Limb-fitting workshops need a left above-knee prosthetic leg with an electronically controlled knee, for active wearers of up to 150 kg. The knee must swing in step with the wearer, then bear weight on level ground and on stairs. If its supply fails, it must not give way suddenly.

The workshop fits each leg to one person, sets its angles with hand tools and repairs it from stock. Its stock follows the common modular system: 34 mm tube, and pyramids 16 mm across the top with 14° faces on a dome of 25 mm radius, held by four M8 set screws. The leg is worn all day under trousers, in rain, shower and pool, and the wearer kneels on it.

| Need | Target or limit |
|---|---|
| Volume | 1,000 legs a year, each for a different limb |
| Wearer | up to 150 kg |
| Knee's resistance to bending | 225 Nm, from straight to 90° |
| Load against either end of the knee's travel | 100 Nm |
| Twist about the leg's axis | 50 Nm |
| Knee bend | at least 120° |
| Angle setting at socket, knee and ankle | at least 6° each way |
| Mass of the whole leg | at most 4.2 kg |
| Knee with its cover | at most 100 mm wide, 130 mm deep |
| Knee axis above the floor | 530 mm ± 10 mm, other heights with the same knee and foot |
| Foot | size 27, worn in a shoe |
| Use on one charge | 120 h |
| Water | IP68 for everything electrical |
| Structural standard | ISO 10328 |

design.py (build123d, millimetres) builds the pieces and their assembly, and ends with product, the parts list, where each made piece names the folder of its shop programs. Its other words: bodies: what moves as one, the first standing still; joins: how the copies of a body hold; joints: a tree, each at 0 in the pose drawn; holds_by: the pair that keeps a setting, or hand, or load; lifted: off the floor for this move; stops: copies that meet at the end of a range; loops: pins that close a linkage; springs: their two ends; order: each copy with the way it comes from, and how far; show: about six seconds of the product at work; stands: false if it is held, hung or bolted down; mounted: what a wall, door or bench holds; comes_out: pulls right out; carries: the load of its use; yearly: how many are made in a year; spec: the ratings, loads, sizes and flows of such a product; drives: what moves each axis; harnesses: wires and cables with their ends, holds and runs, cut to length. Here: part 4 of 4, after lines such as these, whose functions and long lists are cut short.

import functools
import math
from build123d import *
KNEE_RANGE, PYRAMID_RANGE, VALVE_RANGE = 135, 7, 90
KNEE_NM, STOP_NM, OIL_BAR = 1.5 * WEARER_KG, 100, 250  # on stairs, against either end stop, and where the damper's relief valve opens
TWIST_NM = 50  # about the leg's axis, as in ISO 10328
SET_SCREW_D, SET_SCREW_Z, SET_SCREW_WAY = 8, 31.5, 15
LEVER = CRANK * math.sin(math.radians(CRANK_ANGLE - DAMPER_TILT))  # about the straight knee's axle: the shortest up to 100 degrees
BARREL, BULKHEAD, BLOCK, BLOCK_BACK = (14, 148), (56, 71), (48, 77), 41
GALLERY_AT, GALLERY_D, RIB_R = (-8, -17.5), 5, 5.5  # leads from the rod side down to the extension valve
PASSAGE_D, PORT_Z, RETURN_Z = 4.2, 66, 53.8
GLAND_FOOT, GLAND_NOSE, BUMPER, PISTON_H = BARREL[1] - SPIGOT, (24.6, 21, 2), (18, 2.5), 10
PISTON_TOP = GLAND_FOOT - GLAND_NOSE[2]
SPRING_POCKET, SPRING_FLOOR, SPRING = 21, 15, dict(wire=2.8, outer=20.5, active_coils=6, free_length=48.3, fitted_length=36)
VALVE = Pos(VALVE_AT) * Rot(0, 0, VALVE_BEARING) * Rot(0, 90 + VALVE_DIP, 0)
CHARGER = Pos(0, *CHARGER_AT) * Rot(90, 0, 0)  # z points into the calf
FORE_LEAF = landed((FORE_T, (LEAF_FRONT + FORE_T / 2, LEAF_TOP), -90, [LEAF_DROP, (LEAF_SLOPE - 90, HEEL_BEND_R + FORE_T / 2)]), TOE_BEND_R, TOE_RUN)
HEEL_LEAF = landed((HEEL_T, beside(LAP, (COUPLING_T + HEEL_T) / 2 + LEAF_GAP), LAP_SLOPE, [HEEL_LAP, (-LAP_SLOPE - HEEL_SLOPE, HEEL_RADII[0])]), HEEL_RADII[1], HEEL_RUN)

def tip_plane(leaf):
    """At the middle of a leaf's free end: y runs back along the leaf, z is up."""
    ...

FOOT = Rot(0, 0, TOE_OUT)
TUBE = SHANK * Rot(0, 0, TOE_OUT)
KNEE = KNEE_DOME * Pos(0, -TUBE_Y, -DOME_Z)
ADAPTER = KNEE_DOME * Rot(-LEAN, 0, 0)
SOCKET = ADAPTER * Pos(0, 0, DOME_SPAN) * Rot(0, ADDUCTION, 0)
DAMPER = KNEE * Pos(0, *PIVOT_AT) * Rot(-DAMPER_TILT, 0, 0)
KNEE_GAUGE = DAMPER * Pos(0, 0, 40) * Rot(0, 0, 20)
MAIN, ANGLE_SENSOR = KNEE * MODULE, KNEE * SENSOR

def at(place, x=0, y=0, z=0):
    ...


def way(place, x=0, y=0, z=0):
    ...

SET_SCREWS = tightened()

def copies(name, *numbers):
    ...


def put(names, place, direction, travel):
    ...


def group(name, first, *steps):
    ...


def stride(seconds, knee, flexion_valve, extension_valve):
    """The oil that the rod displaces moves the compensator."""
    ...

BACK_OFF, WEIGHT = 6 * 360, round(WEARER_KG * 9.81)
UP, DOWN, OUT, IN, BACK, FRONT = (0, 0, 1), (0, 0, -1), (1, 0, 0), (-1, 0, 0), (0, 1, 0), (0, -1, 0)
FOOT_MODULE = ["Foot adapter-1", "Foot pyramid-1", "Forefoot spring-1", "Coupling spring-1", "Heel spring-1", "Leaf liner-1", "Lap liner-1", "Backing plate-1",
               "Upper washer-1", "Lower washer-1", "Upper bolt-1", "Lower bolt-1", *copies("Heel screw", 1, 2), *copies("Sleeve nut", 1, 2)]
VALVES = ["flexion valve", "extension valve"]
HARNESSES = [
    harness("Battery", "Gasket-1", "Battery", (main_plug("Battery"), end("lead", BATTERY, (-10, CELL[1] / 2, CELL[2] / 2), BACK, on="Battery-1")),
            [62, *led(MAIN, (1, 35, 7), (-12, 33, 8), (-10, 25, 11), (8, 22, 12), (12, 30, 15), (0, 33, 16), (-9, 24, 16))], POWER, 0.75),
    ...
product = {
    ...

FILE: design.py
    "stops": [{"joint": "knee", "at": 0, "between": ["Piston-1", "Gland-1"]}, {"joint": "knee", "at": KNEE_RANGE, "between": ["Knee head-1", "Flexion stop-1"]}],
    "springs": [{"copy": "Compensator spring-1", "from": ["cylinder", at(DAMPER, z=SPRING_FLOOR)], "to": ["compensator", at(DAMPER, z=SPRING_FLOOR + SPRING["fitted_length"])]}],
    "drives": [{"joint": name, "by": [f"Valve motor-{n}", f"Valve motor shaft-{n}"], "rated": 0.01, "peak": 0.026, "speed": 1000} for n, name in enumerate(VALVES, 1)],
    "harnesses": HARNESSES,
    "order": [
        group("gland", "Gland-1", put("Backup ring-1", DAMPER, DOWN, 20), put("Rod seal-1", DAMPER, DOWN, 20), put("Rod bush-1", DAMPER, DOWN, 15), put("Wiper-1", DAMPER, UP, 10),
              put("Bore backup ring-1", DAMPER, DOWN, 10), put("Bore seal-1", DAMPER, DOWN, 10)),
        group("piston", "Piston-1", put("Piston seal-1", DAMPER, DOWN, 12), put("Glide ring-1", DAMPER, DOWN, 12)),
        group("rod", "Piston rod-1", put("Pivot bush-1", KNEE, OUT, 20), put("@gland", DAMPER, DOWN, 40), put("Extension bumper-1", DAMPER, DOWN, 20), put("@piston", DAMPER, DOWN, 20)),
        group("compensator", "Compensator piston-1", put("Bore seal-3", DAMPER, UP, 10)),
        group("end cap", "End cap-1", put("Pivot bush-2", KNEE, OUT, 25), put("Lock ring-1", DAMPER, UP, 25), put("Bore seal-2", DAMPER, UP, 10)),
        group("motors", "Motor carrier-1", *[put([f"Valve motor-{n}", f"Valve motor shaft-{n}"], DAMPER, UP, 20) for n in (1, 2)], put(copies("Motor screw", 1, 2, 3, 4), DAMPER, DOWN, 20)),
        group("head", "Knee head-1", put("Needle bearing-1", KNEE, OUT, 25), put("Needle bearing-2", KNEE, IN, 25), put("Axle seal-1", KNEE, OUT, 10), put("Axle seal-2", KNEE, IN, 10),
              put("Angle magnet-1", KNEE, OUT, 15), put("Knee pyramid-1", KNEE, UP, 25), put(copies("Pyramid screw", 1, 2), KNEE, DOWN, 45)),
        # The damper is evacuated, and filled through its charging valve to 4.4 bar, which sets the compensator 2.5 mm off the bulkhead.
        group("damper", "Cylinder-1", put([*copies("Check valve", 1, 2), "Relief valve-1"], DAMPER, DOWN, 60), put(copies("Port plug", 1, 2, 3, 4), DAMPER, BACK, 12), put("Fill plug-1", DAMPER, DOWN, 45),
              put("@rod", DAMPER, UP, 40), put("@compensator", DAMPER, DOWN, 45), put("Compensator spring-1", DAMPER, DOWN, 45), put("@end cap", DAMPER, DOWN, 35),
              *[put(copies(name, 1, 2), DAMPER, UP, 160) for name in ("Valve spool", "Spool gland", "Spool seal")],
              put("Spool retainer-1", DAMPER, UP, 150), put("Charging valve-1", DAMPER, UP, 90), *[put(copies(name, 1, 2), DAMPER, UP, 150) for name in ("Valve magnet", "Spool coupling")],
              put("@motors", DAMPER, UP, 150), *[put(f"Carrier screw-{n}", DAMPER, UP, 150) for n in (1, 2)],
              put("Servo board-1", DAMPER, BACK, 15), put(copies("Servo board screw", 1, 2), DAMPER, BACK, 15), put("Servo case-1", DAMPER, UP, 150), put(copies("Case screw", 1, 2), DAMPER, UP, 150),
              put("Moment gauge-1", KNEE_GAUGE, OUT, 30), put("@head", KNEE, FRONT, 45), put("Pivot pin-1", KNEE, OUT, 50), put("Circlip-1", KNEE, OUT, 20), put("Circlip-2", KNEE, IN, 20)),
        group("lid", "Board lid-1", put("Padding-2", MAIN, DOWN, 15), put("Battery-1", MAIN, DOWN, 15), put("Padding-1", MAIN, DOWN, 15)),
        group("module", "Board case-1", put(copies("Threaded insert", 1, 2), MAIN, UP, 12),
              put(copies("Grommet", 1, 2, 3, 4), MAIN, FRONT, 8), put("Grommet-5", MAIN, DOWN, 8), put("Vibration motor-1", MAIN, UP, 20),
              put("Main board-1", MAIN, UP, 20), put(copies("Main board screw", 1, 2), MAIN, UP, 20), put("Gasket-1", MAIN, UP, 10), put("@lid", MAIN, UP, 20)),
        group("charger", "Charging cover-1", put(["Charging coil-1", "Charger magnet-1"], KNEE * CHARGER, UP, 10)),
        group("sensor cap", "Sensor cap-1", put("Grommet-6", TUBE, UP, 8)),
        group("tube", "Sensor receiver-1", put(copies("Tube gauge", 1, 2), TUBE, UP, 40), put("Tube board-1", TUBE, UP, 15), put("@sensor cap", TUBE, UP, 20), put("Tube-1", TUBE, UP, 50)),
        group("foot", FOOT_MODULE, put("Wedge seat-1", FOOT, BACK, 60), put("Base spring-1", FOOT, DOWN, 30),
              put("Heel wedge-1", FOOT, OUT, 50), put("Foot shell-1", FOOT, (0, -1, -0.6), 220)),
        group("valve cap", "Valve cap-1", put("Valve flap-1", SOCKET * VALVE, UP, 12), put("Valve seal-1", SOCKET * VALVE, DOWN, 12)),
        group("connector", "Socket pyramid-1", put("Pilot seal-1", SOCKET, UP, 10)),
        group("socket", "Socket-1", put("Anchor-1", SOCKET, UP, 300), put("@connector", SOCKET, DOWN, 25), put("Socket screw-1", SOCKET, UP, 300), put("End pad-1", SOCKET, UP, 300),
              put("Valve seat-1", SOCKET * VALVE, UP, 30), put("@valve cap", SOCKET * VALVE, UP, 30)),
        {"put": ["Frame-1"]},
        put("Flexion stop-1", KNEE, BACK, 70), put(copies("Stop screw", 1, 2), KNEE, BACK, 70),
        put("@module", KNEE, FRONT, 40), put(copies("Module screw", *range(1, 7)), KNEE, FRONT, 30),
        put("@charger", KNEE, BACK, 20), put(copies("Charger screw", 1, 2), KNEE, BACK, 20), put("Angle sensor-1", KNEE, BACK, 70), put(copies("Sensor screw", 1, 2), KNEE, OUT, 20),
        {"put": ["@damper"], "path": [[22 * v for v in way(KNEE, 0, 0.6, 1)], [230 * v for v in way(KNEE, 0, 0.35, 1)]]},
        put("Lower pivot pin-1", KNEE, OUT, 60), put("Circlip-3", KNEE, OUT, 40), put("Circlip-4", KNEE, IN, 40),
        put(copies("Thrust washer", 1, 2), KNEE, BACK, 60), put("Axle-1", KNEE, OUT, 80),
        put("Axle cap-1", KNEE, OUT, 10), put("Axle cap-2", KNEE, IN, 10), put("Axle screw-1", KNEE, OUT, 15), put("Axle screw-2", KNEE, IN, 15),
        put("Tube clamp-1", KNEE, DOWN, 30), put("@tube", KNEE, DOWN, 65), put(copies("Clamp screw", 1, 2), KNEE, IN, 40),
        put("Protector-1", KNEE, DOWN, 440),
        put("@foot", FOOT, DOWN, 30),
        put("Double adapter-1", ADAPTER, UP, 30), put("@socket", ADAPTER, UP, 30),
        *[put(name, place, UP, round(SET_SCREW_WAY + 1 - tip)) for name, place, tip in SET_SCREWS],
    ],
    "show": [stride(0.6, 16, 68, 0), stride(0.6, 3, 68, 42), stride(0.8, 65, 0, 0), stride(0.8, 0, 0, 45), stride(1.7, KNEE_RANGE, 58, 0), stride(1.5, 0, VALVE_RANGE, 0)],
    "stands": False,
    "mounted": ["Socket-1"],  # held on the thigh by suction, not bolted
    "carries": [{"on": ["Foot shell-1"], "newtons": WEIGHT, "way": [0, 0, 1]}],
    # The mass is an estimate: knee 1710 g, tube 250 g, foot 700 g, socket 750 g, adapters 290 g.
    "spec": {"grams": 3700, "volts": 3.7, "ip": 68, "run_hours": 120,
             "loads": [{"joint": "knee", "newton_metres": STOP_NM}, {"joint": "socket rotation", "newton_metres": TWIST_NM}, {"in": "Cylinder-1", "bar": OIL_BAR},
                       {"on": "Piston-1", "newtons": round(KNEE_NM / LEVER * 1000, -3), "way": way(DAMPER, z=1), "at": at(DAMPER, z=PISTON_TOP - PISTON_H)},
                       *[{"on": name, "newtons": WEIGHT, "way": [0, 0, 1], "at": at(FOOT * tip_plane(leaf).location, y=back, z=-leaf[0] / 2)}
                         for name, leaf, back in (("Forefoot spring-1", FORE_LEAF, 22), ("Heel spring-1", HEEL_LEAF, 2))]],
             "flows": [{"of": "hydraulic oil", "bar": bar, "in": at(DAMPER, *(share * v for v in GALLERY_AT), z), "out": at(DAMPER, z=RETURN_Z), "open": {name: 0}, "shut": {name: VALVE_RANGE}, "bore": 2.5}
                       for name, bar, share, z in zip(VALVES, (OIL_BAR, 60), (0.65, 0.75), (BULKHEAD[1] + 20, PISTON_TOP + 0.5))]},
}
